**Hand-over note: autonomous hydrographic survey boat**

The customer makes survey equipment and sells it through dealers in several countries. Their users chart reservoirs, rivers and harbours too shallow or foul for a manned launch. They want a battery-driven unmanned boat that follows sounding lines by itself. It is a premium product, though not a cost-no-object one, at 100 boats a year.

- **Running:** 7 hours at 2 m/s. Rivers reach 3 m/s, and it must still come home against that. It has to turn on the spot and hold heading to half a degree.
- **Depth and draft:** a built-in 200 kHz sounder; no more than 150 mm draft with the instrument aboard.
- **Instrument:** a 6.8 kg current profiler, up to 175 mm across and 205 mm tall, held by four M6 on a 150 mm circle. It looks straight down into the water and takes 12 V and RS-232. Many trips go without it.
- **Transport:** through a 0.8 m door and into a 1.8 m load bed. Afloat, 1.3 m width is allowed. Ready to run without the instrument, 65 kg at most; three people carry it down a bank.
- **Watching and control:** a camera view all round, obstacle warning from 0.2 to 40 m ahead, and a 2 km radio link.
- **Abuse:** silt, weed, sun, salt. Sealed to IP67. It must stay afloat when swamped, instrument included. Allow 200 N sideways on anything under water.
- **Care:** charged overnight without opening the boat. A dealer changes a drive or a battery with hand tools. There must be a stop switch outside.

The maker has a general workshop and the usual suppliers: machining, sheet metal, casting, plastics moulding and forming, composites, rubber, printing, welding, electronics and finishing.

## Design

**What the brief turns into**

Four load cases govern: 2 m/s for 7 h, about 3.5 m/s through the water to get home, 200 N sideways at the lowest underwater point, and a swamped boat with the profiler aboard. x runs forward from the stern, z up from the keel.

**1. One hull with two removable stern floats**

- A catamaran within 0.8 m has hulls about 200 mm wide. A 175 mm instrument leaves 12 mm a side for well and structure, so it would hang in the open among weed.
- A single hull takes the well in its middle. Its waterplane gives about 0.019 m⁴ against roll, or 0.029 if widened to the full 0.8 m.
- Two floats, 505 mm off the centreline, add 2 × 0.043 m² × 0.505² = 0.022 m⁴. That doubles the stiffness of the 694 mm hull at small angles; past about 1.5° of heel the upper float leaves the water. They lift off for the door.

**2. Four small thrusters, no rudder**

- Two ducts with the disc area of four would measure 100 × 1.41 = 141 mm. The boat draws about 124 mm, so they would suck air.
- Four 100 mm ducts sit with their tops at z 102. Two lie in tunnels between three keels, and one hangs under each float.
- At an estimated 117 N each, the float pair turns the boat with 117 × 1.01 = 118 N m. The hull pair, 290 mm apart, gives 34 N m.

**3. Power for the river, energy for the day**

- Mean draw at 2 m/s is estimated at 430 W. Six 29 V, 17.4 Ah packs hold 3.03 kWh: 7.0 h.
- If power rises with the cube of speed, 3.5 m/s needs 2.3 kW, or about 470 W at each shaft. At 4,000 rpm that is 1.1 N m; the motor is rated 1.7 and peaks at 2.6.
- Rated current is 1.7 × 576 / 0.82 / 25 V = 48 A a thruster, 191 A in all, and 292 A at peak torque. Hence a 300 A main fuse, a 350 A contactor and 50 mm² bus cable.
- Three packs stand at x 300 and three at x 1,034, so their common centre lies at x 667 and they leave the hatchway to the well and electronics.

**4. A thruster that lets the water in**

- A sealed motor needs a shaft seal, which silt wears. The bought outrunner is potted and flooded instead.
- The propeller's hub screws straight to the magnet can, so the 8 mm shaft carries no drive torque: it guides the can in two PEEK sleeves, and holds it when the thrust is astern.
- Thrust runs on silicon carbide rings at both ends: 117 N on 233 mm² is 0.5 MPa.
- Duct, propeller and cones are moulded PA6-GF30. The stator base is cast A356, because four arms, hub and bearing tube in one piece would waste most of a billet.
- A bladed aluminium guard leads weed under each nose.

**5. Skins formed, loads spread**

- Laminate would save about 5 kg but takes hand lay-up for every boat. At 100 a year I form hull, deck and hatch in PC-ABS, 3 mm, over one-sided plugs. Float shells are 2 mm.
- Thin skin can't take point loads. Handles, bow eye and thrusters screw into blind stainless nuts in 8 mm aluminium plates bonded inside. Blind nuts keep water from following a screw.
- Each float hangs on a bent 5 mm 5052 arm. With 200 N at the duct's foot, its flange is weakest at the four screws, 298 mm higher: 60 N m / 658 mm³ = 90 MPa, about half of yield.
- The saddle, a sawn extrusion, is held by two M6 wing screws. An 8 mm beam under the deck joins both sides.

**6. Well and hatch**

- A 250 mm PVC pipe makes a 240 mm well, open below. Its air leaves by a hose to the transom, so it floods to the waterline.
- The profiler hangs from the cover on its four M6, beside a wet-mate socket. Without it, a blank on four posts fairs the mouth.
- The hatch has four wing screws up to 470 mm apart. Angle frames under lid and coaming keep the sponge at 5 mm, from 8, between them.

**7. Seeing and being found**

- Satellite antennas stand 1.16 m apart. A 5 mm error between them is 0.25°.
- Camera and radar share a turret forward; the tall antennas stand on the raised stern.
- Pan: bringing about 0.1 kg at 30 mm radius to 30°/s in 0.1 s takes 0.0005 N m, plus friction; the drive gives 0.07. A slip ring lets it turn without end, in a 6804 bearing.
- Tilt: a 0.06 kg head 5 mm off balance asks 0.003 N m; the drive gives 0.015. Gearing holds both axes.

**8. Leads**

- Every thruster plugs in from outside, by a 12 mm cable clipped at its bracket so that a pull misses the controller.
- Throttle signals pass optocouplers, so no motor current returns through the control board.
- The stop switch opens the contactor's coil and leaves the controls alive.

**Making**

- Formed and router-trimmed: hull, deck, hatch, float shells.
- Routed ABS sheet: frames, bulkhead, stringers, well collar, tray liners.
- Laser-cut 5052, bent where needed: arms, backing plates, hatch and coaming frames, trays, shelf, control box, guards.
- Moulded, two-part tools where the shape draws: cones, propellers; the duct adds a slide for its pad.
- Turned: nuts, camera base, bezel. Milled: thruster brackets. Nylon powder: camera yoke and head, socket wedges.
- Bought: motors, controllers, packs, switchgear, sounder, radar, antennas, dome, plugs, fender strip.

**Assembly**

1. Bond well, transducer, frames, bulkhead, plates and the bow and side foam into the hull; screw in shelf and battery trays, then bond in the stern foam behind the shelf.
2. Fit out the deck, bond it on, push on the fender.
3. Screw on thrusters, then guards.
4. Through the hatchway: switchgear, control box, well cover, packs.
5. Close the hatch, hang the floats on their pegs, tighten the wing screws, plug in.

For service, a thruster leaves after its plug, two guard screws and two mounting screws. Packs lift out through the hatchway, the forward three by feel.

**Check against the brief**

| Target | Verdict |
|---|---|
| 7 h at 2 m/s | To be tested; 7.0 h leaves no reserve, and the weed guards' wider blades will take something off it, so larger packs or a lower draw must be settled before release |
| Home against 3 m/s | To be tested; the cube rule is rough for so short a hull. At 2.3 kW full packs last 1.3 h, or 2.4 km at 0.5 m/s over the ground; the charge to keep back for this has to be added to the day's |
| Turn on the spot | To be tested; 118 N m from the float pair |
| Heading 0.5° | To be tested |
| Draft 150 mm | To be tested; estimate 130 with profiler |
| Instrument fit | Met, with nothing to spare in height: 240 mm bore, and 205 mm from cover to keel, so the tallest instrument ends flush; its socket gives 12 V and RS-232 |
| 0.8 m door, 1.8 m bed | Met: 694 mm over the fender, floats off, or about 0.73 m if the side sockets' caps hang loose; about 1.61 m long with cable loops |
| 1.3 m afloat | Met: 1.13 m |
| 65 kg | To be weighed; estimate 48, but formed skins and cables could bring 58 |
| Three carriers | To be tested; the centre of mass may lie aft of the two side handles, and with only the bow handle besides, the stern would then sag and could pull a carrier down the bank. So the transom has a handle too, for the third carrier: a fixed bar 170 mm up, under the fender and between the cable loops |
| All-round view | Met in travel: endless pan, tilt −15 to 75°; each antenna aft hides up to about 1.5° |
| Obstacles 0.2–40 m | To be tested; the radar is rated for it, but sits about 0.37 m behind the bow's tip. If the foredeck hides low things close ahead, it has to move forward |
| 2 km radio | To be tested |
| IP67 | To be tested; at 1 m depth the hatch bears 10 kPa × 0.25 m² = 2.5 kN, and its thin skin is the doubtful piece: its stress and sag have to be worked out first, and ribs added if it needs them |
| Afloat when swamped | To be tested; room for more foam has to be found, since about 72 litres against 65 kg is a thin 11 % |
| 200 N sideways | Missed by the weed guards, whose 4 mm blades bend first: 200 N amid one, 120 mm long and held fast at both ends, makes 200 × 120 / 8 / 8 mm³ = 375 MPa, about twice yield. Blades and neck have to be sized anew for this load before release, and wider blades will cost some thrust: five of 6 mm, just under yield at 167 MPa, would cover 30 of the intake's 90 mm. Their number and width and the neck have to be worked out together, with a thrust trial. The rest is to be tested; the doubtful links are the duct's M4 inserts, at about 0.46 kN each, and the hand-tightened wing screws, at about 1.1 kN each; pull-out strength and preload must be checked against these loads |
| Charging overnight | Met: 3.03 kWh at 20 A takes about 5 h, through the transom |
| Drive or pack by hand tools | Met: a plug and four screws free a drive; the hatch's four wing screws, a buckle and a plug free a pack |
| Outside stop | Met: a latching button on the transom |
| Built-in 200 kHz sounder | Met: transducer flush in the middle keel |
| Silt, weed, sun, salt | To be tested; the skins rely on their paint against the sun |
| Price | Not costed |
| Follows sounding lines by itself | To be tested; receiver and control board are aboard, but the steering software isn't shown |
| Sale in several countries | Not shown; radio approvals and the 505 Wh packs' transport tests (UN 38.3) have to be settled |

One more open point: the float ducts clear the ground by only 2 mm when the boat stands on its keels. Forming tolerance and the arms' sag can use that up even on a hard, flat floor; on grass or shingle the ducts would take its weight. So each boat is to come with a cradle: two beams of closed-cell foam, 600 mm long and 100 mm square, laid across under the keels at x 300 and x 930.

The model doesn't have the cradle or the new weed guards yet: it still has guards with 4 mm blades and the old neck.

design.py (build123d, millimetres) builds the pieces and their assembly, and ends with product, the parts list, where each made piece names the folder of its shop programs. Its other words: bodies: what moves as one, the first standing still; joins: how the copies of a body hold; joints: a tree, each at 0 in the pose drawn; couples: gears, screws, belts and cables; cables: drawn only; order: each copy with the way it comes from, and how far; show: about six seconds of the product at work; carries: the load of its use; yearly: how many are made in a year; spec: the ratings, loads, sizes and flows of such a product; drives: what moves each axis; tools: tool points with their payload. Part 1 of 5:

FILE: design.py
"""Unmanned hydrographic survey boat with four ducted thrusters and two stern floats. x runs forward from the stern fender, y to port, z up from the keel."""

import functools
import math
from typing import NamedTuple

from build123d import *


SUB = Mode.SUBTRACT
BASE = (Align.CENTER, Align.CENTER, Align.MIN)
TOP = (Align.CENTER, Align.CENTER, Align.MAX)
FLIP = Rot(180, 0, 0)
SIDES = (-1, 1)  # starboard, port
PITCH = {2: 0.4, 3: 0.5, 4: 0.7, 5: 0.8, 6: 1, 8: 1.25, 16: 1.5, 20: 1.5, 26: 1.5}
CLEAR = {3: 3.4, 4: 4.5, 5: 5.5, 6: 6.6, 8: 8.4, 16: 16.5, 20: 20.5}
SUNK_HEAD = {3: 6.72, 4: 8.96, 5: 11.2}  # ISO 10642


def tan(degrees):
    return math.tan(math.radians(degrees))


def ring_of(radius, count, first=0):
    """Points evenly spaced on a circle."""
    return [tuple(Vector(radius, 0).rotate(Axis.Z, first + 360 * k / count))[:2] for k in range(count)]


def corners_of(x, y):
    return [(a * x, b * y) for a in SIDES for b in SIDES]


# ---------------------------------------------------------------- Hull, deck and hatch
SEAM_Z = 230
HULL_WALL, DECK_WALL, HATCH_WALL, FLOAT_WALL = 3, 3, 3, 2
SHEER = ((20, 327, 58), (430, 327, 900), (700, 303, 1200), (1080, 246, 1300), (1502, 127, 95))  # corners: x, y, radius
FLANGE, ROOT_BLEND, COVE, COVE_HIGH, COVE_LEAN = 14, 5, 4, 18, 50  # bonding flange under the fender
PLATE_MARGIN = 24  # of the forming plugs' base plates
FENDER_OUT, FENDER_HIGH = 20, 17
BUMPER_OUT, BUMPER_HIGH, BUMPER_X, BUMPER_TAPER = 28, 25, 1325, 40
QUARTER_LEAN = 0.14
TUNNEL_Y, TUNNEL_Z = 145, 111


def quarter(z):
    """A point of the steep side abreast of the raised stern."""
    return 327 - QUARTER_LEAN * (z - SEAM_Z), z


def shoulder(x, y):
    """A point of the shoulder: it rises to the saddle, and falls under it."""
    return y, 310 + (0.028 if x < 250 else -0.05) * (x - 250) + 0.15 * (316 - y)


def flank(x, z, rake=0):
    """A point of the leaning side that carries a handle."""
    return 327 - 0.09 * (x + rake * (z - SEAM_Z) - 430) - 0.64 * (z - SEAM_Z), z


def house(x, y):
    """A point of the raised stern's roof."""
    return y, 330 + 0.17 * (x - 64)


# Lines: the blend at each crease; then each station's x, rake and blend, and its half section (y, z, shift in x) from the seam to the middle.
STERN_BOTTOM = ((226, 0), (TUNNEL_Y + 64, TUNNEL_Z), (TUNNEL_Y - 64, TUNNEL_Z), (62, 0))  # the boat stands on three keels; the two tunnels between them ramp up at 15 degrees
HULL_LINES = (
    (6, 6, 26, 16, 30, 30, 12),
    (21, 0.03, 8, (290, 230), (288, 198), (281, 186), (270, 0), *STERN_BOTTOM),
    (60, 0.03, 24, (327, 230), (325, 198), (317, 186), (300, 0), *STERN_BOTTOM),
    (300, 0, 20, (327, 230), (325, 198), (317, 186), (300, 0), *STERN_BOTTOM),
    (440, 0, 20, (326, 230), (324, 198), (316, 186), (304, 40), (237, 27), (215, 86), (103, 69), (72, 0)),
    (525, 0, 20, (317, 230), (315, 198), (308, 186), (298, 65), (243, 43), (218, 71), (116, 43), (78, 0)),
    (610, 0, 30, (309, 230), (307, 198), (300, 186), (293, 90), (250, 60), (222, 56), (130, 17), (84, 0)),
    (720, 0, 20, (297, 230), (295, 198), (289, 186), (283, 97), (251, 72), (220, 50), (188, 25), (156, 0)),
    (930, 0, 14, (268, 230), (266, 198), (261, 186), (256, 103), (230, 78), (205, 53), (180, 27), (156, 0)),
    (1080, 0, 110, (246, 230), (244, 198), (240, 186), (235, 106), (198, 87), (162, 66), (126, 44), (92, 22)),
    (1340, 0, 56, (173, 230), (171, 198), (168, 186), (162, 114), (134, 102), (106, 90), (80, 79), (56, 69)),
    (1462, -0.28, 28, (138, 230), (137, 198), (134, 186), (128, 128), (106, 117), (84, 110), (60, 104), (36, 99)),
    (1501, -0.26, 10, (74, 230), (73, 200), (71, 186), (67, 152), (56, 138), (44, 131), (31, 126), (18, 123)))
DECK_LINES = (
    (10, 6, 9, 5, 5),
    (22, QUARTER_LEAN, 9, (288, 230), (268, 302), (240, 313), (196, 323), (170, 323), (150, 323)),
    (64, 0, 24, quarter(230), (*quarter(304.8), 8), (*shoulder(72, 240), 8), (*house(74, 198), 10), (*house(74, 178), 10), (*house(74, 160), 10)),
    (250, 0, 10, quarter(230), quarter(310), shoulder(250, 245), house(250, 203), house(250, 185), house(250, 170)),
    (316, 0, 8, quarter(230), shoulder(316, 316), shoulder(316, 247), house(316, 205), house(316, 187), house(316, 173)),
    (333, 0, 8, quarter(230), shoulder(333, 316), shoulder(333, 250), (214, 360), (196, 360), (180, 360)),
    (366, 0, 8, quarter(230), shoulder(366, 316), shoulder(366, 256), (240, 330), (218, 330), (192, 329, -24)),
    (453, 0, 9, (326, 230), shoulder(453, 316), shoulder(453, 263), (248, 332), (222, 333), (194, 333)),
    (481, 0, 10, flank(481, 230), flank(481, 288), flank(481, 308), flank(481, 334), (222, 334), (194, 334)),
    (700, 1.4, 16, flank(700, 230), flank(700, 280, 1.4), flank(700, 315, 1.4), flank(700, 353, 1.4), (160, 353), (100, 353)),
    (975, 0, 30, (262, 230), (237, 283), (219, 320), (203, 353), (140, 356), (76, 357)),
    (1090, 0, 50, (243, 230), (224, 278), (211, 310), (198, 334), (135, 342), (72, 346)),
    (1380, 0, 32, (162, 230), (153, 262), (147, 284), (140, 305), (94, 315), (48, 321)),
    (1462, -0.22, 24, (138, 230), (133, 254), (128, 274), (123, 292), (82, 300), (42, 304)),
    (1502, -0.36, 8, (74, 230), (73, 252), (72, 270), (70, 287), (48, 290), (24, 292)))
TURRET_X, TURRET_TOP, TURRET_R, TURRET_LEAN, TURRET_FRONT, TURRET_NOSE = 1050, 401, 75, 12, 1145, 26
TURRET_HOLE = 100
HATCH_AT = Location((0, 0, 312.3), (0, -2.7, 0))  # the plane of the deck under the hatch
HATCH_PLAN = ((408, 254, 38), (962, 199, 38))
HATCH_GAP, HATCH_HIGH, HATCH_CROWN, HATCH_MARGIN, HATCH_RAMP, HATCH_DRAFT = 3.5, 18, 18, 48, 34, 5
HATCH_SCREWS = [(x, side * y) for x, y in ((446, 212), (914, 166)) for side in SIDES]
SEAL_THICK, SEAL_SQUEEZED, SEAL_WIDE, SEAL_IN = 8, 5, 9, 21  # closed-cell EPDM sponge
COAMING_IN, COAMING_HIGH, OPENING_IN = 19, HATCH_HIGH - HATCH_WALL - SEAL_SQUEEZED, 46
RAIL_THICK, RAIL_DEEP, RAIL_CUT = 3, 28, 18  # an angle frame under the hatch and one under the coaming keep the seal squeezed between the screws
HATCH_FRAME_IN, HATCH_FRAME_BEND, COAMING_FRAME_BEND = 31, 47, 25  # from the hatch's edge
NUT_PLAY, SKIN_PLAY = 0.2, 0.5  # round a blind nut's collar, in metal and in a skin; epoxy fills it, seals it and parts the two metals

# ---------------------------------------------------------------- Floats
FLOAT_Y, FLOAT_TOP, FLOAT_HALF = 505, 165, 60
FLOAT_PLAN = ((62, FLOAT_HALF, 24), (440, FLOAT_HALF, 120), (516, 38, 150), (563, 13, 11))
ARM_THICK, ARM_SLOPE, ARM_KNEE, ARM_ROOT_BEND = 5, 54.5, 12, 8
ARM_EDGE_BREAK = 0.4  # hands meet the cut outline: both its edges are broken by this after bending
ARM_FOOT, ARM_WAIST, ARM_ROOT = (204, 394), 372, (281, 442)  # x of the edges: at the float, at the narrowest, at the saddle
FLOAT_RIM = FLOAT_TOP - ARM_THICK
FLOAT_LINES = (  # the bottom is flat over the thruster
    (9, 8),
    (68, 0.06, 6, (42, FLOAT_RIM), (40, 122), (33, TUNNEL_Z)),
    (82, 0.06, 9, (54, FLOAT_RIM), (52, 122), (45, TUNNEL_Z)),
    (345, 0, 20, (54, FLOAT_RIM), (52, 122), (45, TUNNEL_Z)),
    (438, 0, 20, (54, FLOAT_RIM), (50, 120), (16, 100)),
    (512, -0.3, 18, (33, FLOAT_RIM), (29, 126), (11, 110)),
    (555, -0.7, 4, (11, FLOAT_RIM), (9, 144), (5, 134)))
FLOAT_PLATE_WIDE, FLOAT_PLATE_RAIL, FLOAT_FRAME_XS = 72, 9, (102, 274)  # the thruster's plate spans the float's floor, and two frames tie it to both walls and to the arm
SADDLE_X, SADDLE_LONG, SADDLE_THICK, SADDLE_LEG, SADDLE_IN, SADDLE_OUT, SADDLE_DROP = 355, 178, 8, 6, 267, 354, 80  # the leg leans on the fender under the float's weight
SADDLE_FALL, SADDLE_PITCH = math.degrees(math.atan(0.05)), math.degrees(math.atan(0.15))  # the shoulder's slopes, forward and outboard
SADDLE_PAD, SADDLE_PAD_Y, SADDLE_PAD_SQUEEZE = (172, 40, 1), -7, 0.15
SADDLE_LIFT = SADDLE_PAD[2] - SADDLE_PAD_SQUEEZE
SADDLE_BOLT_Y, SADDLE_BOLTS, ARM_SCREWS, ARM_SCREW_DROP = 294, (-64, 64), (-79, -42, 42, 79), 5
SADDLE_PEG, SADDLE_WASHER = 5, (17, 6.4, 3)  # the nuts stand up from the deck as pegs, on which the float hangs until it is screwed
BEAM_THICK, BEAM_WIDE, BEAM_END_WIDE, BEAM_BEND_Y, BEAM_FULL_Y, BEAM_END_Y = 8, 50, 156, 238, 272, 304  # it takes the floats' leverage off the deck

# ---------------------------------------------------------------- Thrusters, along z with the duct's mouth at 0
THRUSTER_Z, HULL_THRUSTER_X, FLOAT_THRUSTER_X = 52, 158, 200
DUCT_R, DUCT_WIDEST, THROAT_R, THROAT_Z, DUCT_LONG, PAD_Z, PAD_BOSS, MOULD_WALL = 49.8, -6, 45, -50, 66, 53, 10, 2.5
PAD_SCREWS = [(x, y) for x in (-24, -42) for y in (-8, 8)]
HUB_R, HUB_AFT, HUB_FORE, HUB_WALL, WEB_AFT, WEB_FORE = 24, -6, 14, 4, -4, 1
LUG_R, LUG_WIDE, LUG_AFT, LUG_SCREW_Z, SPOKE_THICK = 46.5, 8, -16, -9, 4
TUBE_D, TUBE_BORE, TUBE_END = 14, 10, -54
SHAFT_D, SHAFT_FLAT, SLEEVE_LONG, SLEEVE_PROUD, END_PLAY = 8, 3.5, 12, 2, 0.2
THRUST_D, THRUST_WASHER, THRUST_RUNNER, THRUST_GROOVES, THRUST_GROOVE = 21, 3, 2, 4, (1.5, 1)  # a grooved washer and a runner at each end of the tube take the thrust, ahead and astern
THRUST_STACK = THRUST_WASHER + END_PLAY + THRUST_RUNNER
STATOR_D, STATOR_FORE, ROTOR_D, BELL_FORE, BELL_AFT, BOSS_D, BOSS_AFT = 35, -8, 42, TUBE_END - THRUST_STACK, -65, 18, -72
COLLAR_Z, COLLAR_LONG = WEB_FORE + THRUST_STACK, 8
PROPELLER_R, PROPELLER_PITCH, BLADES, BLADE_Z, BLADE_LAND, PROPELLER_END = 44, 95, 3, -35, 0.9, BELL_AFT - 3
BLADE_ROWS = ((18, 27, 4), (28, 34, 3.4), (38, 34, 2.6), (48, 22, 1.8))  # radius, chord, thickness
BLADE_BLEND, BELL_BLEND = 2, 1.5  # radii round each blade's root, and round the hub's floor, which the chamfer of the rotor's bell clears
CONE_LONG, CONE_SEAT, CONE_FULL, CONE_SCREWS, CONE_NOTCH = 25, 3, 0.45, ring_of(17.5, 2), (8, 3)  # one moulding is the nose cone, and turns with the propeller as the tail cone
ESC_LONG, ESC_SOCKET, ESC_RECESS, ESC_BOOT = 20, 5, (18, 1.5), (16, 6)  # the speed controller is a potted disc between hub and nose cone
LEAD_ANGLE, LEAD_Z, LEAD_HOLE, PHASE_D = 45, HUB_FORE + ESC_LONG / 2, 6, 3.3  # 4 mm2, PTFE
PHASES, WEB_PORTS = ([tuple(Vector(14, 0).rotate(Axis.Z, middle + 32 * k))[:2] for k in (-1, 0, 1)] for middle in (270, 90))
INLETS, INLET, BELL_PORTS, BELL_PORT_D = (LEAD_ANGLE, LEAD_ANGLE + 90), (10, 7), ring_of(13.5, 4, 45), 5  # water goes in at the hub, along the stator, and is flung out of the tail cone
BRACKET_AFT, BRACKET_FORE, BRACKET_WIDE, BRACKET_THICK, MOUNT_SCREWS = -116, 120, 40, TUNNEL_Z - THRUSTER_Z - PAD_Z, (-106, 66)
BRACKET_POCKET_X, BRACKET_POCKET = 20, (40, 18, 3)
MOTOR_CABLE_D = 12  # two ETFE cores of 8 mm2, 4.9 across, and two signal cores in a 1.1 polyurethane sheath; thick enough for its 60 A fuse
CLIP_SCREW, CLIP_REACH, CLIP_WIDE, CLIP_THICK, CLIP_WALL = (-82, 12), 19, 12, 1.2, 2
GUARD_THICK, GUARD_BEND_X, GUARD_SLOPES, GUARD_RUNS, GUARD_SCREWS = 3, 100, (60, 22), (90, 48), [(110, y) for y in (-7, 7)]  # under a knock its tip bears on the duct's lip
GUARD_NECK, GUARD_HALF, GUARD_TIP, GUARD_BLADE = 14, 42, 22, 4
PLATE_THICK, SHELF_SCREW = 8, 34  # backing plates

# ---------------------------------------------------------------- Frames, sensor well and batteries
FRAME_THICK, AFT_FRAME_X, MID_FRAME_X, BULKHEAD_THICK, BULKHEAD_X, STRINGER_Y, STRINGER_AFT = 12, 400, 614, 5, 1172, 52, 915
BULKHEAD_LEAD, BULKHEAD_BREATHER, PORT_Z, PORT_CUT, PORT_FLANGE = (180, 250), (-180, 250), 256, 108, 136
BULKHEAD_TIP = 3  # it runs out into the seam's groove to within this of the flanges' joint; the seam's adhesive fills the rest
FOAM_Y, FOAM_TOP = 193, 208
SIDE_FOAM, BOW_FOAM, FLOAT_FOAM = (BULKHEAD_X - AFT_FRAME_X - FRAME_THICK, 60, 86, (-3, 7.5)), (240, 326, 25, 17), (156, 92, 34)  # long, mean width, high, taper
BOW_FOAM_Z, FLOAT_FOAM_XS = 168, (194, 365)
STERN_FOAM, STERN_FOAM_X = (118, 570, 86), 120  # it lies across both thruster plates, between their aft nuts and the shelf
OUTER_LIMBER = (250, 27)  # y, z: the outer keels drain aft through the frame
WELL_X, WELL_D, WELL_WALL, WELL_HIGH, WELL_GAP = 768, 250, 5, 200, 1.8  # 240 bore; pipe to ISO 1452 measures up to 250.8, and keeps 0.5 of adhesive all round
WELL_BORE = WELL_D - 2 * WELL_WALL
WELL_COLLAR_D, WELL_COLLAR_SLIT, WELL_FLANGE_D, WELL_FLANGE_THICK, WELL_SOCKET, COVER_THICK = 280, 8, 290, 12, 7, 5
WELL_RING, WELL_GROOVE = (250, 3), (4, 2.3)  # O-ring bore and cord; groove width and depth
COVER_Z = WELL_HIGH - WELL_SOCKET + WELL_FLANGE_THICK
PAYLOAD_CIRCLE = 150  # four M6: an instrument of up to 175 x 205 hangs from the cover here, in place of the posts and the blank adapter
COVER_SCREWS, POSTS = ring_of(137, 6, 30), ring_of(PAYLOAD_CIRCLE / 2, 4, 45)
COVER_BREATHER, COVER_SOCKET, BREATHER_BORE, BREATHER_HOSE = (-98, -24), (-98, 24), 8, 10  # the well's air leaves by a hose to the transom
COVER_HANDLE_Y, COVER_HANDLE = 90, (100, 12, 45)  # between screws, bar, high
ADAPTER_D, ADAPTER_Z, ADAPTER_THICK, POST_D = 232, 4, 3, 12
POST_LONG = COVER_Z - ADAPTER_Z - ADAPTER_THICK
TRANSDUCER_X, TRANSDUCER_D, TRANSDUCER_FLANGE, TRANSDUCER_HIGH = 520, 70, 96, 28  # its face lies flush in the middle keel
SHELF_Z, SHELF_THICK, SHELF_AFT, SHELF_FORE, SHELF_HALF = TUNNEL_Z + HULL_WALL + PLATE_THICK, 4, 180, 724, 194
AFT_TRAY_X, FORE_TRAY_X, FORE_TRAY_Z, TRAY_LONG, TRAY_WIDE, TRAY_HIGH, SHEET = 300, 1034, 90, 186, 320, 26, 2
TRAY_SCREWS = corners_of(60, STRINGER_Y)
PACK, PACK_PITCH, PACK_PLUG, PACK_GRIP, PACK_PLAY = (166, 92, 85), 2 * STRINGER_Y, -58, (30, 80, 8), 0.8
LINER_THICK, STRAP_WIDE, STRAP_THICK = 12, 25, 1.5

# ---------------------------------------------------------------- Electrics, mostly under the hatchway
BOX_X, BOX_LONG, BOX_WIDE, BOX_HIGH, BOX_LIP = 530, 168, 268, 72, 18
SHELF_WINDOWS = ((SHELF_AFT, 0, 96, 240), (AFT_TRAY_X, 0, 96, 336), (384, 0, 24, 240), (430, 0, 28, 240), (BOX_X, 0, 120, 240))  # x, y, long, wide
FRAME_SCREWS = [(x + FRAME_THICK / 2, side * y) for x, y in ((AFT_FRAME_X, 180), (MID_FRAME_X, 126)) for side in SIDES]
LID_SCREWS, BOX_SCREWS = corners_of(60, BOX_WIDE / 2 + 11), corners_of(70, 22)
ENTRY_Z, ENTRY_SLOT, ENTRY_HOLES = 40, (240, 14), [16 * k - 112 for k in range(15)]
MODULE, MODULE_YS, MODULE_SCREW = (90, 20, 46), (-33, -11, 11, 33), 52
BOARD_Y, BOARD_LONG, BOARD_WIDE, BOARD_THICK, STANDOFF_HIGH, BOARD_MARGIN = 86, 152, 84, 1.6, 8, 4.5
POWER_PLUGS = {"supply": (-34, -54), "coil": (-35, 44), "link": (0, 69), "light 1": (35, -24), "light 2": (35, -8), "button": (35, 14), "stop": (35, 36)}
CONTROL_PLUGS = {"link": (0, -68), "esc 3": (-35, -54), "leak": (-35, -38), "esc 4": (-35, -22), "payload": (-35, -2), "radar": (-35, 20), "camera": (-35, 44),
                 "sounder": (35, -52), "esc 1": (35, -33), "router": (35, -14), "radio": (35, 7), "esc 2": (35, 26), "receiver": (35, 46)}
SWITCHGEAR_Y, SWITCHGEAR_WIDE, SWITCHGEAR_FOOT, SWITCHGEAR_FORE, SWITCHGEAR_SCREW = 166, 54, 4, 720, (12, 19)  # the screws: from each end, and outboard of a terminal
TERMINAL, TERMINAL_HIGH, TERMINAL_STUD, TERMINAL_NUT, TERMINAL_CAP = 26, 18, 13, (13, 6.8), (19, 12)  # M8 studs on square pedestals, all at one height; the nut's flats and height; its cap
MINUS_END, MINUS_Y, WAY_PITCH, WAY_PORT = 40, 152, 16, (14, 4)  # a block has plus at its aft end, minus at its forward end, and between them a covered port for each twin lead
MAIN_FUSE_SPAN, CONTACTOR_SPAN, LINK_SPAN, LINK_WIDE, LINK_THICK = 51, 88, 36, 20, 3  # between studs: a MEGA fuse, the contactor, and a copper link of 60 mm2
BUS_D, LUG_PALM, LUG_BARREL, LUG_LONG = 13, (21, 3), (14, 10, 22), 38  # 50 mm2 cable; its tubular lug: wide and thick; outside, bore and length; from the hole to the barrel's end
PLUS_CROSSING, MINUS_CROSSING = (416, 132), (632, 62)  # where the two bus cables turn to cross the boat, behind and before the control box
LEAK_SENSOR, LEAK_SPOTS = (30, 20, 10), ((430, 0), (260, -260), (260, 260))  # one on the floor of each keel
LEAD_CLIP, LEAD_CLIP_Y, LEAD_CLIP_ZS, LEAD_OVERHEAD = (24, 16, 14), 130, (262, 294), 326  # the turret's leads climb the bulkhead and run back above the forward packs' way out

# ---------------------------------------------------------------- Fittings
PANEL_THREAD, PANEL_STUD = 16, 15
SOCKET_THREAD, SOCKET_STUD, PLUG_THREAD, PLUG_LONG, WEDGE = 20, 24, 26, 62, (46, 38, 4.5)
SOCKET_FLANGE, SOCKET_SCREW = 34, 13.5
MAST_FOOT, ROD_D, ROD_LONG, WHIP_LONG, TETHER = 100, 20, (322, 222), 297, 1.5
MAST_STUD, MAST_PLATE, MAST_PLATE_END = 23, (176, 50), 36  # the antennas' long studs pass through a plate under the roof
MAST_X, WHIP_X, MAST_Y = 157, 275, 162
DRAIN_YS, DRAIN_Z = (0, -247, 247), 25  # one at the foot of each keel
ROOF_SLOPE = math.degrees(math.atan(0.17))
HANDLE_SPAN, HANDLE_TAB, GRIP_D, BOW_STRAP_Y, BOW_SCREW_ZS, EYE_SPAN, EYE_SCREW_SPAN = 112, 5, 20, 44, (252, 270), 34, 28
HANDLE_CAP, HANDLE_CAP_DROP, HANDLE_WASHER = (26, 38, 5), 3, (15, 5.3, 1.2)
HANDLE_BUSH, HANDLE_SQUEEZED = (8, 5.3, 5), 4  # the screw tightens on a steel bush, and cap or washer squeezes the webbing round it
STERN_HANDLE, STERN_SCREW_SPAN, STERN_HANDLE_Z = (100, 12, 45), 132, 170  # between legs, bar, high; it leaves a hand's room under the fender, and stays above the water
RADAR = (76, 62, 18)
RADAR_SCREWS, RADAR_GASKET, RADAR_WASHER = ((-18, 0), (18, 0)), (56, 30), (12, 4.3, 1)
WING_HIGH, WING_SPAN, WING_SHANK = 22, 44, 16
WASHER_THICK, WASHER_SQUEEZE = 1.5, 0.3  # a rubber washer lies under each fitting
SEALED = Pos(0, 0, WASHER_THICK - WASHER_SQUEEZE)
BONDED_SEAL = 1  # steel ring with a rubber lip, under the screws of hatch and well cover

# ---------------------------------------------------------------- Camera, from the underside of its base
RUBBER_THICK, RUBBER_SQUEEZE = 2, 0.4  # the radar's gasket
CAMERA_Z = TURRET_TOP
BASE_D, BASE_TOP_D, BASE_HIGH, BEZEL_D, BEZEL_TOP = 130, 108, 17.5, 106, 27
DOME_D, DOME_WALL, DOME_Z = 80, 2, 478 - 40 - CAMERA_Z
BEZEL_THREAD, DOME_FLANGE, DOME_LAND, DOME_RING, BASE_BOSS = 96, 90, 8.6, (82, 2), (40, 3)  # M96 x 1
BASE_SCREWS, TURRET_RING = ring_of(55.5, 8, 22.5), (128, 4)  # they clamp the deck between the base and a ring inside the turret
BASE_RING, BASE_GROOVE = (120, 2), (2.7, 1.5)  # O-ring outside the screws: bore and cord; groove width and depth
PAN_BEARING, TILT_BEARING = (20, 32, 7), (3, 7, 3)  # 6804 and 683
TILT_PIN, TILT_SHOULDER = 12, 5.5  # the pin's length; the bore of the cheek's shoulder, which touches the outer ring only
PAN_BORE_R, GLUE_PLAY = PAN_BEARING[1] / 2 - 0.01, 0.3  # N7 in the base; the tilt axis is bonded in line into its sintered seats
PAN_HUB_BORE, PAN_HUB_FLANGE, PAN_HUB_TOP, YOKE_SCREWS = 12.5, 42, 12, ring_of(17, 3)
SLIP_RING, SLIP_SHAFT, STAY_THICK, STAY_R = (12.4, 19), (5, 9), 3, 5  # the pan axis turns without end on a capsule slip ring in its hub
GEAR_MODULE, PAN_TEETH, PINION_TEETH, BACKLASH, GEAR_TOP, GEAR_FACE, GEAR_HUB = 0.8, 50, 20, 0.1, -4, 6, 7
PINION_X, GEAR_END = GEAR_MODULE * (PAN_TEETH + PINION_TEETH) / 2, GEAR_TOP - GEAR_FACE - GEAR_HUB
PAN_MOTOR_X, PAN_MOTOR_Z, PAN_MOTOR_D = PINION_X + 7.5, -20, 24
PAN_MOTOR_EARS = [(PAN_MOTOR_X, side * 15.5) for side in SIDES]
YOKE_D, YOKE_RIM, CHEEK_Y, CHEEK_THICK, TILT_Z, HEAD_R, HEAD_HALF = 70, 35, 20, 5, 43, 26, 19
HOME_SPOT, HOME_SENSOR, MAGNET = (0, 28), (10, 6, 2), (4, 2)  # the pan axis finds its zero where the yoke's magnet passes the sensor
TILT_MOTOR_D, TILT_MOTOR_LONG, TILT_EARS, LENS_D, LENS_BACK = 12, 16, 9, 14, 10


# ================================================================ Shapes that several pieces use
class Drilled(NamedTuple):
    """A hole that goes in along -z of its place. With thread it is tapped that deep, and d is the thread's size; sink is a countersink's diameter."""
    place: Location
    d: float
    depth: float
    thread: float = 0
    sink: float = 0


def drill(holes):
    """Cuts these holes in the piece that is being built."""
    tools = []
    for place, d, depth, thread, sink in holes:
        core = d - PITCH[d] if thread else d
        steps = [(d / 2, -thread), (core / 2, -thread)] if 0 < thread < depth else []
        mouth = [(sink / 2, 2), (sink / 2, 0), (d / 2, (d - sink) / 2)] if sink else [(d / 2, 2)]
        tools.append(place * turned([(0, 2), *mouth, *steps, (core / 2 if steps else d / 2, -depth), (0, -depth)]))
    add(tools, mode=SUB)


class BlindNut(NamedTuple):
    """A stainless nut that is bonded in from behind: its thread's size and depth, and the diameter and length of its collar and of its head."""
    size: int
    thread: float
    collar_d: float
    collar: float
    head_d: float
    head: float


HATCH_NUT = BlindNut(6, 11, 10, DECK_WALL + SEAL_SQUEEZED, 18, 7)  # the hatch frame comes down on its collar
SADDLE_NUT = BlindNut(6, 13, 10, BEAM_THICK + DECK_WALL + SADDLE_PEG, 18, 3)
PLATE_NUT = BlindNut(5, 9.4, 9, PLATE_THICK + FLOAT_WALL, 14, 3)  # its collar locates the backing plate in the skin's hole


class Switchgear(NamedTuple):
    """A unit on the shelf's starboard (-1) or port (1) edge: its forward end, length and height, and how many fused ways it has."""
    side: int
    fore: float
    long: float
    high: float
    ways: int = 0


def fused_block(side, count):
    return Switchgear(side, SWITCHGEAR_FORE, TERMINAL + count * WAY_PITCH + 4 + MINUS_END, 36, count)


def linked_to(block, span, high):
    """The unit that stands one link aft of a block."""
    return Switchgear(block.side, block.fore - block.long + TERMINAL - LINK_SPAN, span + TERMINAL, high)


FUSE_BLOCK, MOTOR_BUS = fused_block(-1, 7), fused_block(1, 4)
MAIN_FUSE, CONTACTOR = linked_to(FUSE_BLOCK, MAIN_FUSE_SPAN, 32), linked_to(MOTOR_BUS, CONTACTOR_SPAN, 60)


def terminals(gear):
    """A unit's aft and forward stud, from the middle of its forward end."""
    return (TERMINAL / 2 - gear.long, 0), (-TERMINAL / 2, gear.side * (MINUS_Y - SWITCHGEAR_Y) if gear.ways else 0)


def ports(gear):
    """Where the twin leads enter a block, from aft."""
    return [(TERMINAL + 2 + WAY_PITCH * (k + 0.5) - gear.long, 0) for k in range(gear.ways)]


def foot_holes(gear):
    end, beside = SWITCHGEAR_SCREW
    return [(x, y + gear.side * beside) for x, (_, y) in zip((end - gear.long, -end), terminals(gear))]


def turned(profile):
    """The solid of revolution about z with these corners (radius, z)."""
    return Solid.revolve(Face(Wire.make_polygon([(r, 0, z) for r, z in profile])), 360, Axis.Z)


def tube(outer, inner, z0, z1):
    return turned([(inner / 2, z0), (outer / 2, z0), (outer / 2, z1), (inner / 2, z1)])


def outline(plan, out=0):
    """The symmetric plan with these port corners (x, y, radius), grown by out."""
    corners = [*plan, *((x, -y, r) for x, y, r in reversed(plan))][::-1]
    with BuildSketch(mode=Mode.PRIVATE) as sketch:
        with BuildLine():
            FilletPolyline([c[:2] for c in corners], radius=[c[2] for c in corners], close=True)
        make_face()
        if out:
            offset(amount=out)
    return sketch.sketch


def allowance(angle, radius, thick):
    """The width of a bend in the flat."""
    return math.radians(abs(angle)) * (radius + thick * (0.38 if radius <= thick else 0.43 if radius <= 3 * thick else 0.5))


def folded(flat, thick, bends):
    """Sheet metal bent from its flat. bends, outermost first: where the bend starts, the way to its flange, angle (up is positive) and inner radius."""
    face = flat.face()
    sheet = Solid.extrude(face, (0, 0, thick))
    for start, way, angle, radius in bends:
        start, way, wide = Vector(start), Vector(way), allowance(angle, radius, thick)
        along = way.cross(Vector(0, 0, 1))
        axis = Axis(start + Vector(0, 0, thick + radius if angle > 0 else -radius), along)
        cuts = []
        for k in range(7):
            at = start + way * min(max(wide * k / 6, 1e-6), wide - 1e-6)
            ends = sorted((Vector(v) - at).dot(along) for v in face.intersect(Edge.make_line(at - along * 2000, at + along * 2000)).vertices())
            cuts.append([Face.extrude(Edge.make_line(start + along * a, start + along * b), (0, 0, thick)) for a, b in zip(ends[::2], ends[1::2])])
        bent = [Solid.revolve(strip[0], abs(angle), axis if angle > 0 else axis.reverse()) if abs(strip[0].area - strip[-1].area) < 1e-3
                else Solid.make_loft([cut.outer_wire().rotate(axis, angle * k / 6) for k, cut in enumerate(strip)]) for strip in zip(*cuts)]
        flange = sheet.split(Plane(start + way * wide, z_dir=way)).translate(-way * wide).rotate(axis, angle)
        sheet = sheet.split(Plane(start, z_dir=way), Keep.BOTTOM).fuse(*bent, flange, tol=1e-3)
    return sheet


def eased(points, blends):
    """A line with a blend at each inner corner: its two ends, and for each corner the blend's start, the corner and the blend's end."""
    out = [points[0]]
    for before, at, after, blend in zip(points, points[1:], points[2:], blends):
        reach = min(blend, 0.46 * (at - before).length, 0.46 * (after - at).length)
        out += [at + (before - at).normalized() * reach, at, at + (after - at).normalized() * reach]
    return out + [points[-1]]


def ways(line, k):
    """The directions of a line before and after its point k."""
    return [(line[n + 1] - line[n]).normalized() for n in (k - 1, k) if 0 <= n < len(line) - 1]


def mean(vectors):
    return sum(vectors, Vector()) / len(vectors)


def station(row):
    """A station's whole section, from the port seam to the starboard seam."""
    x, rake, _, *half = row
    half = [Vector(x + rake * abs(z - half[0][1]) + sum(shift), y, z) for y, z, *shift in half]
    return half + [Vector(p.X, -p.Y, p.Z) for p in reversed(half)]


def end_face(row, up):
    """The rim of the flat that closes a body at its first or last station."""
    line, normal, rim = station(row), Vector(up, 0, -row[1]).normalized(), []
    for k, point in enumerate(line):
        inward = [normal.cross(way) for way in ways(line, k)]
        step = mean(inward) if len(inward) == 2 else Vector(0, inward[0].Y, 0)
        rim.append(point + step * (row[2] / step.dot(inward[0])))
    return rim


@functools.cache
def control_net(lines, wall):
    """Points and weights of the flats and blends that the lines give, moved in by wall."""
    blends, *rows = lines
    cage = [station(row) for row in rows]
    seam, up = cage[0][0].Z, math.copysign(1, cage[0][1].Z - cage[0][0].Z)
    along = []
    for aft, *run, fore in zip(end_face(rows[0], up), *cage, end_face(rows[-1], up)):
        run = [aft * 3 - run[0] * 2, *run, fore * 3 - run[-1] * 2]
        along.append([aft, *eased(run, [row[2] for row in rows])[2:-2], fore])
    grid = [eased(line, blends + blends[::-1]) for line in zip(*along)]
    columns, net = list(zip(*grid)), []
    for i, line in enumerate(grid):
        net.append([])
        for k, point in enumerate(line):
            across, ahead = ways(line, k), ways(columns[k], i)
            inward = mean([v.cross(u).normalized() * up for u in across for v in ahead])
            point += inward * (wall / inward.dot(inward))
            if len(across) == 1:
                point -= across[0] * ((point.Z - seam) / across[0].Z)
            net[-1].append((point, mean(across).length * mean(ahead).length))
    return net


@functools.cache
def faired(lines, wall=0):
    """The solid that is lofted through a table of lines, flat at its seam. With wall: the room inside it."""
    net = control_net(lines, wall)

    def spans(count, first):
        return [range(k, k + (3 if k % 3 == first else 2)) for k in range(count - 1) if k % 3 != first + 1]

    def edges(line, first):
        return [Edge.make_bezier(*(line[k][0] for k in span), weights=[line[k][1] for k in span]) for span in spans(len(line), first)]

    skin = [Face.make_bezier_surface(*([[net[i][k][n] for k in across] for i in ahead] for n in (0, 1))) for ahead in spans(len(net), 0) for across in spans(len(net[0]), 1)]
    sills = [Edge.make_line(line[0][0], line[-1][0]) for line in (net[0], net[-1])]
    ends = [Face(Wire([sill, *edges(line, 1)])) for sill, line in zip(sills, (net[0], net[-1]))]
    seam = Face(Wire(sills + edges([line[0] for line in net], 0) + edges([line[-1] for line in net], 0)))
    return Solid(Shell([*skin, *ends, seam]))


def facet(lines, row, line):
    """The plane of the flat that begins at a station and a crease of the port side; line None is the station's own end face. Its normal points out."""
    here = station(lines[1 + row])
    up = math.copysign(1, here[1].Z - here[0].Z)
    if line is None:
        return Plane(here[0], z_dir=Vector(1, 0, -lines[1 + row][1] * up) * (1 if row else -1))
    (a, b), (c, d) = here[line:line + 2], station(lines[2 + row])[line:line + 2]
    return Plane(mean((a, b, c, d)), z_dir=(b - c).cross(d - a) * up)


def seat(plane, x=None, y=None, z=None, side=1):
    """The place on a plane that two coordinates give: z points out of it, x forward (on a wall, to the right)."""
    known, n = (x, y, z), plane.z_dir
    free = known.index(None)
    point = [v or 0 for v in known]
    point[free] = (plane.origin - Vector(point)).dot(n) / tuple(n)[free]
    n = Vector(n.X, side * n.Y, n.Z)
    ahead = Vector(0, n.X, 0) if free == 0 else Vector(n.Z, 0, -n.X) if free == 2 else Vector(-n.Y, n.X, 0)
    return Plane((point[0], side * point[1], point[2]), x_dir=ahead, z_dir=n).location


def level(place):
    """The same place with its z level, for what must stand square on a leaning wall."""
    plane = Plane(place)
    return Plane(plane.origin, x_dir=plane.x_dir, z_dir=(plane.z_dir.X, plane.z_dir.Y, 0)).location


def behind(place, wall):
    """The place on the other face of a wall."""
    return place * Pos(0, 0, -wall) * FLIP


# ================================================================ Places; z points out of the surface
QUARTER, AFT_SHOULDER, ROOF, FLANK, FOREDECK = (facet(DECK_LINES, *f) for f in ((1, 0), (1, 1), (1, 5), (7, 1), (10, 5)))
TRANSOM, BOW_FACE, HULL_TRANSOM, STEM = facet(DECK_LINES, 0, None), facet(DECK_LINES, 13, None), facet(HULL_LINES, 0, None), facet(HULL_LINES, 11, None)
MAST_SEATS = [*(seat(ROOF, MAST_X, MAST_Y, side=side) for side in SIDES), seat(ROOF, WHIP_X, MAST_Y)]  # two rods and the whip
MAST_PLATES = [behind(place, DECK_WALL) for place in MAST_SEATS[:2]]
MAST_TOPS = [place * SEALED * Rot(0, ROOF_SLOPE, 0) * Pos(0, 0, MAST_FOOT) for place in MAST_SEATS[:2]]
DISC_SEATS = [seat(ROOF, 132, 0), seat(FOREDECK, 1288, 0)]
LIGHT_SEATS = [seat(AFT_SHOULDER, 195, 272, side=side) for side in SIDES]
STOP_SEAT, BUTTON_SEAT, VENT_SEAT, BREATHER_SEAT, CHARGE_SEAT = (seat(TRANSOM, None, y, 275) for y in (-30, 30, 80, -130, -82))
DRAIN_SEATS = [seat(HULL_TRANSOM, None, y, DRAIN_Z) for y in DRAIN_YS]
EYE_SEAT = seat(STEM, None, 0, 176)
PANEL_SEATS = [*MAST_SEATS, *DISC_SEATS, *LIGHT_SEATS, STOP_SEAT, BUTTON_SEAT, VENT_SEAT, BREATHER_SEAT, CHARGE_SEAT]
SOCKETS = [level(place) for place in (seat(QUARTER, 168, None, 258, -1), *(seat(TRANSOM, None, side * 210, 284) for side in SIDES), seat(QUARTER, 168, None, 258))]
SOCKET_WALL = DECK_WALL * math.hypot(1, QUARTER_LEAN)
HANDLE_SEATS = [seat(FLANK, 645, None, 310, side) for side in SIDES]
HANDLE_SCREWS = [place * Pos(side * HANDLE_SPAN / 2, 0) for place in HANDLE_SEATS for side in SIDES]
BOW_SCREWS = [seat(BOW_FACE, None, side * BOW_STRAP_Y, z) for side in SIDES for z in BOW_SCREW_ZS]
BOW_PLATE = behind(seat(BOW_FACE, None, 0, sum(BOW_SCREW_ZS) / 2), DECK_WALL)
EYE_SCREWS = [EYE_SEAT * Pos(side * EYE_SCREW_SPAN / 2, 0) for side in SIDES]
STERN_SEAT = seat(HULL_TRANSOM, None, 0, STERN_HANDLE_Z)
STERN_SCREWS = [STERN_SEAT * Pos(side * STERN_SCREW_SPAN / 2, 0) for side in SIDES]
PORT_SEAT, *BULKHEAD_FITTINGS = (Location((BULKHEAD_X, *spot), (0, -90, 0)) for spot in ((0, PORT_Z), BULKHEAD_LEAD, BULKHEAD_BREATHER))
LEAD_CLIPS = [Plane((BULKHEAD_X, side * LEAD_CLIP_Y, z), x_dir=(0, 1, 0), z_dir=(-1, 0, 0)).location for side in SIDES for z in LEAD_CLIP_ZS]
RADAR_SEAT = Plane((TURRET_FRONT, 0, 374), x_dir=(0, 1, 0), z_dir=(1, 0, tan(2))).location
RADAR_FACE = RADAR_SEAT * Pos(0, 0, RUBBER_THICK - RUBBER_SQUEEZE)
SADDLE_FRAME = Location((SADDLE_X, 0, shoulder(SADDLE_X, 316)[1]), (0, SADDLE_FALL, 0))
SADDLES = [SADDLE_FRAME * Rot(0, 0, 180), SADDLE_FRAME]
SADDLE_SEATS = [place * Location((0, SADDLE_BOLT_Y, (316 - SADDLE_BOLT_Y) * tan(SADDLE_PITCH)), (-SADDLE_PITCH, 0, 0)) for place in SADDLES]
ARM_SCREW_SEATS = [Location((x, SADDLE_OUT, -ARM_SCREW_DROP), (-90, 0, 0)) for x in ARM_SCREWS]
HATCH_SEATS = [HATCH_AT * Pos(x, y, HATCH_HIGH) for x, y in HATCH_SCREWS]
HATCH_FRAME, COAMING_FRAME = HATCH_AT * Pos(0, 0, HATCH_HIGH - HATCH_WALL - RAIL_THICK), HATCH_AT * Pos(0, 0, COAMING_HIGH - DECK_WALL - RAIL_THICK)
HATCH_NUTS = [COAMING_FRAME * Pos(spot) for spot in HATCH_SCREWS]
SADDLE_SPOTS = [place * Pos(x, 0) for place in SADDLE_SEATS for x in SADDLE_BOLTS]
SADDLE_TOPS, SADDLE_NUTS = ([place * Pos(0, 0, z) for place in SADDLE_SPOTS] for z in (SADDLE_THICK, -DECK_WALL - BEAM_THICK))
BEAM_CORNER_Y = BEAM_BEND_Y + 2 * BEAM_THICK * tan(SADDLE_PITCH / 2)
BEAM_AT = SADDLE_FRAME * Pos(0, 0, (316 - BEAM_CORNER_Y) * tan(SADDLE_PITCH) - DECK_WALL / math.cos(math.radians(SADDLE_PITCH)) - BEAM_THICK)
FLOATS = [Pos(0, side * FLOAT_Y, 0) for side in SIDES]
THRUSTERS = [Pos(x, y, THRUSTER_Z) for x, y in ((FLOAT_THRUSTER_X, -FLOAT_Y), (HULL_THRUSTER_X, -TUNNEL_Y), (HULL_THRUSTER_X, TUNNEL_Y), (FLOAT_THRUSTER_X, FLOAT_Y))]
AXES = [place * Plane.YZ.location for place in THRUSTERS]
BRACKETS = [place * Pos(0, 0, PAD_Z) for place in THRUSTERS]
FLOAT_FRAMES = [place * Pos(x, 0, 0) * Plane.YZ.location for place in FLOATS for x in FLOAT_FRAME_XS]
THRUSTER_PLATES, FLOAT_PLATES = ([place * Pos(0, 0, BRACKET_THICK + wall) for place in places] for places, wall in ((BRACKETS[1:3], HULL_WALL), (BRACKETS[::3], FLOAT_WALL)))
LUG_SCREWS = [Rot(0, 0, 90 * k) * Location((0, 0, LUG_SCREW_Z), (0, 90, 0)) for k in range(4)]  # z points out from the shaft
SET_SCREWS = [Rot(0, 0, LEAD_ANGLE) * Location((SHAFT_FLAT + long, 0, z), (0, 90, 0)) for long, z in ((5, BOSS_AFT + 3.5), (6, COLLAR_Z + COLLAR_LONG / 2))]
NOSE, TAIL = Pos(0, 0, HUB_FORE + ESC_LONG), Pos(0, 0, PROPELLER_END) * FLIP
CLIPS = [place * Pos(CLIP_SCREW) for place in BRACKETS]
CLIP_LOOP = Vector(0, CLIP_REACH, -MOTOR_CABLE_D / 2 - CLIP_WALL)
SIDE_FOAMS = [Location((BULKHEAD_X - SIDE_FOAM[0] / 2, side * (FOAM_Y + SIDE_FOAM[1] / 2), FOAM_TOP - SIDE_FOAM[2] / 2), (90 - 90 * side, 0, 0)) for side in SIDES]
WELL, COVER = Pos(WELL_X, 0, 0), Pos(WELL_X, 0, COVER_Z)
COVER_FITTINGS = [COVER * Pos(spot) * FLIP for spot in (COVER_BREATHER, COVER_SOCKET)]  # their heads are on the wet side
COVER_HANDLES = [COVER * Pos(0, side * COVER_HANDLE_Y, COVER_THICK) for side in SIDES]
COVER_HANDLE_SCREWS = corners_of(COVER_HANDLE[0] / 2, COVER_HANDLE_Y)
TRANSDUCER = Pos(TRANSDUCER_X, 0, HULL_WALL)
SHELF_TOP = SHELF_Z + SHELF_THICK
SHELF_SCREWS = [(HULL_THRUSTER_X + SHELF_SCREW, side * TUNNEL_Y) for side in SIDES]
TRAYS = [Location((AFT_TRAY_X, 0, SHELF_TOP), (0, 0, 180)), Pos(FORE_TRAY_X, 0, FORE_TRAY_Z)]  # plugs and grips point to the hatchway
PACKS = [tray * Pos(0, k * PACK_PITCH, SHEET) for tray in TRAYS for k in (-1, 1, 0)]
SWITCHGEAR = (FUSE_BLOCK, MAIN_FUSE, CONTACTOR, MOTOR_BUS)
SWITCHGEAR_AT = {gear: Pos(gear.fore, gear.side * SWITCHGEAR_Y, SHELF_TOP) for gear in SWITCHGEAR}
SWITCHGEAR_SCREWS = [(gear.fore + x, gear.side * SWITCHGEAR_Y + y) for gear in SWITCHGEAR for x, y in foot_holes(gear)]
STUDS = {gear: [SWITCHGEAR_AT[gear] * Pos(x, y, TERMINAL_HIGH) for x, y in terminals(gear)] for gear in SWITCHGEAR}
LINKS = [STUDS[gear][1] for gear in (MAIN_FUSE, CONTACTOR)]
BUS_ENDS = [(STUDS[gear][end], Vector(x, gear.side * y)) for gear, end, (x, y) in ((MAIN_FUSE, 0, PLUS_CROSSING), (CONTACTOR, 0, PLUS_CROSSING), (FUSE_BLOCK, 1, MINUS_CROSSING), (MOTOR_BUS, 1, MINUS_CROSSING))]
LUGS = [Plane(stud.position, x_dir=(turn.X - stud.position.X, turn.Y - stud.position.Y, 0), z_dir=(0, 0, 1)).location for stud, turn in BUS_ENDS]  # each points to its cable's turn
BOX = Pos(BOX_X, 0, SHELF_TOP)
ENTRIES = [BOX * Plane((side * BOX_LONG / 2, 0, ENTRY_Z), x_dir=(0, side, 0), z_dir=(side, 0, 0)).location for side in SIDES]
MODULES = [BOX * Pos(0, y, SHEET) for y in MODULE_YS]

MODULE_SCREWS = [(way * MODULE_SCREW, y) for y in MODULE_YS for way in SIDES]
POWER_BOARD, CONTROL_BOARD = (BOX * Location((0, side * BOARD_Y, STANDOFF_HIGH), (0, 0, -90 * side)) for side in SIDES)
CAMERA = Pos(TURRET_X, 0, CAMERA_Z)
PINION = CAMERA * Pos(PINION_X, 0) * Rot(0, 0, 180 / PINION_TEETH)
TILT = CAMERA * Pos(0, 0, TILT_Z)
TILT_MOTOR = TILT * Location((0, CHEEK_Y + CHEEK_THICK, 0), (-90, 0, 0))
TILT_PIVOT = TILT * Location((0, -CHEEK_Y - CHEEK_THICK, 0), (-90, 0, 0))
GEAR_SCREW_Z = GEAR_END + GEAR_HUB / 2
BOARD_HOLES = corners_of(BOARD_WIDE / 2 - BOARD_MARGIN, BOARD_LONG / 2 - BOARD_MARGIN)
STANDOFFS = [(y, side * BOARD_Y + x) for side in SIDES for x, y in BOARD_HOLES]


# ================================================================ Hull, deck and hatch
def hull_holes():
    screws = [bracket * Pos(x, 0, BRACKET_THICK) * FLIP for bracket in BRACKETS[1:3] for x in MOUNT_SCREWS]
    return [Drilled(place, d, 6) for d, places in ((PLATE_NUT.collar_d + SKIN_PLAY, screws + EYE_SCREWS + STERN_SCREWS), (CLEAR[PANEL_THREAD], DRAIN_SEATS)) for place in places]


def hull_openings():
    """For the well and the transducer."""
    with BuildSketch(mode=Mode.PRIVATE) as sketch:
        with Locations((WELL_X, 0)):
            Circle(WELL_BORE / 2)
        with Locations((TRANSDUCER_X, 0)):
            Circle(TRANSDUCER_D / 2 + 0.5)
    return sketch.sketch


def skin_flange(up, thick, wall=0):
    """A skin's flange, above (1) or below (-1) the seam. With wall: the plate of the plug that it is formed over."""
    face = outline(SHEER, PLATE_MARGIN if wall else FLANGE).face().translate((0, 0, SEAM_Z + up * (thick - wall)))
    return Solid.extrude(face, (0, 0, -up * (20 if wall else thick)))


@functools.cache
def hull_body(wall=0):
    skin, plate = faired(HULL_LINES, wall), skin_flange(-1, HULL_WALL, wall)
    body = skin.fuse(plate)
    return body.fillet(ROOT_BLEND + wall, body.faces().filter_by(Plane.XY).sort_by(Axis.Z)[-2].inner_wires()[0].edges())


def make_hull():
    with BuildPart() as hull:
        add(hull_body())
        add(hull_body(HULL_WALL), mode=SUB)
        extrude(hull_openings(), 2 * HULL_WALL, both=True, mode=SUB)
        drill(hull_holes())
    return hull.part


def turret(wall=0):
    """The camera's pedestal: round aft, drawn to a flat for the radar."""
    foot = 315
    r = TURRET_R + (TURRET_TOP - foot) * tan(TURRET_LEAN) - wall * math.hypot(1, tan(TURRET_LEAN))
    touch = Vector(r, 0).rotate(Axis.Z, 90 - TURRET_NOSE)
    with BuildPart(mode=Mode.PRIVATE) as part:
        with BuildSketch(Plane((TURRET_X, 0, foot))):
            with BuildLine():
                ThreePointArc(touch, (-r, 0), (touch.X, -touch.Y))
                Polyline((touch.X, -touch.Y), (r / math.sin(math.radians(TURRET_NOSE)), 0), touch)
            make_face()
        extrude(amount=TURRET_TOP - foot - wall, taper=TURRET_LEAN)
        split(bisect_by=Plane(RADAR_SEAT).offset(-wall), keep=Keep.BOTTOM)
        fillet([e for e in part.faces().sort_by(Axis.X)[-1].edges() if abs(e.center().Y) > 1], 13 - wall)
        fillet(part.faces().sort_by(Axis.Z)[-1].edges(), 11 - wall)
    return part.part


def coaming(wall=0):
    """The raised land that the hatch seal presses on."""
    with BuildPart(mode=Mode.PRIVATE) as part:
        with BuildSketch(Plane.XY.offset(COAMING_HIGH - wall)):
            add(outline(HATCH_PLAN, -COAMING_IN - wall * tan(22.5)))
        extrude(amount=-COAMING_HIGH - COVE, taper=-45)
        fillet(part.faces().sort_by(Axis.Z)[-1].edges(), 10 - wall)
    return HATCH_AT * part.part


def deck_flange(wall=0):
    """The flange with the slope that rises from it to the deck's sides."""
    with BuildPart(mode=Mode.PRIVATE) as part:
        add(skin_flange(1, DECK_WALL, wall))
        with BuildSketch(Plane.XY.offset(SEAM_Z + DECK_WALL - wall)):
            add(outline(SHEER, COVE - wall * tan(45 - COVE_LEAN / 2)))
        extrude(amount=COVE_HIGH, taper=COVE_LEAN)
        fillet(part.faces().filter_by(Plane.XY).sort_by(Axis.Z)[1].inner_wires()[0].edges(), 2 * ROOT_BLEND + wall)
    return part.part


@functools.cache
def deck_body(wall=0):
    skin, raised = faired(DECK_LINES, wall), (turret(wall), coaming(wall))
    body = skin.fuse(*raised)
    return body.fillet(ROOT_BLEND + wall, new_edges(skin, *raised, combined=body)).fuse(deck_flange(wall))


def deck_holes():
    turret_top = Pos(TURRET_X, 0, TURRET_TOP)
    sizes = ((CLEAR[PANEL_THREAD], [*PANEL_SEATS, RADAR_SEAT]), (CLEAR[SOCKET_THREAD], [place * Pos(0, 0, 2) for place in SOCKETS]), (PLATE_NUT.collar_d + SKIN_PLAY, HANDLE_SCREWS + BOW_SCREWS),
             (HATCH_NUT.collar_d + SKIN_PLAY, [nut * Pos(0, 0, RAIL_THICK + DECK_WALL) for nut in HATCH_NUTS]), (SADDLE_NUT.collar_d + SKIN_PLAY, SADDLE_SPOTS),
             (CLEAR[4], [RADAR_SEAT * Pos(spot) for spot in RADAR_SCREWS]), (CLEAR[3], [turret_top * Pos(spot) for spot in BASE_SCREWS]))
    return [Drilled(place, d, 8 if d == CLEAR[SOCKET_THREAD] else 6) for d, places in sizes for place in places]


def deck_opening(tilt=HATCH_AT.orientation.Y):
    """The hatchway, seen from above; without tilt, in the hatch's plane."""
    return outline([(x * math.cos(math.radians(tilt)), y, r + 30) for x, y, r in HATCH_PLAN], -OPENING_IN)


def make_deck():
    with BuildPart() as deck:
        add(deck_body())
        add(deck_body(DECK_WALL), mode=SUB)
        extrude(deck_opening(), TURRET_TOP, mode=SUB)
        with Locations((TURRET_X, 0, TURRET_TOP)):
            Cylinder(TURRET_HOLE / 2, 4 * DECK_WALL, mode=SUB)
        drill(deck_holes())
    return deck.part


def hatch_body(wall=0, foot=HATCH_GAP):
    panel = [(x + way * HATCH_MARGIN, y - HATCH_MARGIN, 70) for (x, y, _), way in zip(HATCH_PLAN, (1, -1))]
    with BuildPart(mode=Mode.PRIVATE) as part:
        with BuildSketch(Plane.XY.offset(HATCH_HIGH - wall)):
            add(outline(HATCH_PLAN, -1.5 - wall * tan(45 - HATCH_DRAFT / 2)))
        extrude(amount=foot - HATCH_HIGH + wall, taper=-HATCH_DRAFT)
        fillet(part.faces().sort_by(Axis.Z)[-1].edges(), 6.5 - wall)
        for z, out in ((HATCH_HIGH, 0), (HATCH_HIGH + HATCH_CROWN, -HATCH_RAMP)):
            with BuildSketch(Plane.XY.offset(z - wall)):
                add(outline(panel, out - wall * tan(math.degrees(math.atan(HATCH_CROWN / HATCH_RAMP)) / 2)))
        loft(ruled=True)
    return part.part


def hatch_holes():
    return [Drilled(Pos(x, y, HATCH_HIGH), CLEAR[6], 6) for x, y in HATCH_SCREWS]


def make_hatch():
    with BuildPart() as hatch:
        add(hatch_body())
        add(hatch_body(HATCH_WALL), mode=SUB)
        drill(hatch_holes())
    return hatch.part


def make_hatch_seal():
    with BuildPart() as seal:
        with BuildSketch():
            add(outline(HATCH_PLAN, -SEAL_IN))
            add(outline(HATCH_PLAN, -SEAL_IN - SEAL_WIDE), mode=SUB)
        extrude(amount=SEAL_THICK)
    return seal.part


RAIL_BEND = allowance(90, RAIL_THICK, RAIL_THICK)
RAIL_BENDS = [((0, 0), (0, 1), -90, RAIL_THICK)]


def hatch_corners(inset):
    """The corners of the hatch's plan, moved in; clockwise."""
    (aft, aft_half, _), (fore, fore_half, _) = HATCH_PLAN
    slope = (fore_half - aft_half) / (fore - aft)
    port = [Vector(x, aft_half + slope * (x - aft) - inset * math.hypot(1, slope)) for x in (aft + inset, fore - inset)]
    return [*port, *(Vector(p.X, -p.Y) for p in reversed(port))]


def frame_legs(inset, way):
    """The place and the flat of each of a frame's four legs, which point out (1) or in (-1); their ends are cut back to stay clear of the corners."""
    corners, leg, legs = hatch_corners(inset), RAIL_DEEP - 2 * RAIL_THICK, []
    for a, b in zip(corners, corners[1:] + corners[:1]):
        half = (b - a).length / 2 - RAIL_CUT
        edge = [(half, -RAIL_THICK), (half, RAIL_BEND + 2), (half - leg + 2, RAIL_BEND + leg)]
        with BuildSketch(mode=Mode.PRIVATE) as flat:
            Polygon(edge + [(-x, y) for x, y in reversed(edge)], align=None)
            fillet(flat.vertices().group_by(Axis.Y)[-1], 6)
        legs.append((Plane((a + b) / 2, x_dir=(b - a) * way, z_dir=(0, 0, 1)).location, flat.sketch))
    return legs


def hatch_frame_blank():
    """The ring that is bonded under the hatch, and the legs that hang into the hatchway."""
    with BuildSketch(mode=Mode.PRIVATE) as ring:
        add(outline(HATCH_PLAN, -HATCH_FRAME_IN))
        add(outline([(p.X, p.Y, 10) for p in hatch_corners(HATCH_FRAME_BEND)[:2]]), mode=SUB)
        with Locations(HATCH_SCREWS):
            Circle(CLEAR[6] / 2, mode=SUB)
    return ring.sketch, frame_legs(HATCH_FRAME_BEND, -1)


def coaming_frame_blank():
    """The ring that is bonded under the coaming and hangs on the hatch nuts, and the legs that stand under the seal."""
    with BuildSketch(mode=Mode.PRIVATE) as ring:
        add(outline(HATCH_PLAN, -COAMING_FRAME_BEND))
        add(deck_opening(0), mode=SUB)
        with Locations(HATCH_SCREWS):
            Circle((HATCH_NUT.collar_d + NUT_PLAY) / 2, mode=SUB)
    return ring.sketch, frame_legs(COAMING_FRAME_BEND, 1)


def angle_frame(ring, legs):
    with BuildPart() as frame:
        extrude(ring, RAIL_THICK, dir=(0, 0, 1))
        add([place * folded(flat, RAIL_THICK, RAIL_BENDS) for place, flat in legs])
    return frame.part


def make_hatch_frame():
    return angle_frame(*hatch_frame_blank())


def make_coaming_frame():
    return angle_frame(*coaming_frame_blank())


def nut_outside(nut):
    """Corners from the collar's end to the back of the head, which bears at z = 0."""
    return [(nut.collar_d / 2 - 0.5, nut.collar), (nut.collar_d / 2, nut.collar - 0.5), (nut.collar_d / 2, 0), (nut.head_d / 2, 0), (nut.head_d / 2, -nut.head)]


def nut_hole(nut):
    return Drilled(Pos(0, 0, nut.collar), nut.size, round(nut.thread + 1.6 * PITCH[nut.size], 1), nut.thread)


def blind_nut(size):
    """Blind, so that no water follows a screw in."""
    with BuildPart() as nut:
        add(turned([(0, size.collar), *nut_outside(size), (0, -size.head)]))
        drill([nut_hole(size)])
    return nut.part


def make_hatch_nut():
    return blind_nut(HATCH_NUT)


def make_saddle_nut():
    return blind_nut(SADDLE_NUT)


def make_plate_nut():
    return blind_nut(PLATE_NUT)


def rubbing_strake(out, high):
    """Rubber that grips both flanges."""
    groove = deck_flange()
    with BuildPart(mode=Mode.PRIVATE) as part:
        with BuildSketch(Plane.XY.offset(SEAM_Z)):
            add(outline(SHEER, out))
            add(outline(SHEER, 2), mode=SUB)
        extrude(amount=high / 2, both=True)
        fillet([e for f in part.faces().filter_by(Plane.XY) for e in f.outer_wire().edges()], high / 2 - 1)
        add([groove, groove.mirror(Plane.XY.offset(SEAM_Z))], mode=SUB)
    return part.part


def make_fender():
    with BuildPart() as fender:
        add(rubbing_strake(FENDER_OUT, FENDER_HIGH))
        split(bisect_by=Plane.YZ.offset(BUMPER_X), keep=Keep.BOTTOM)
    return fender.part
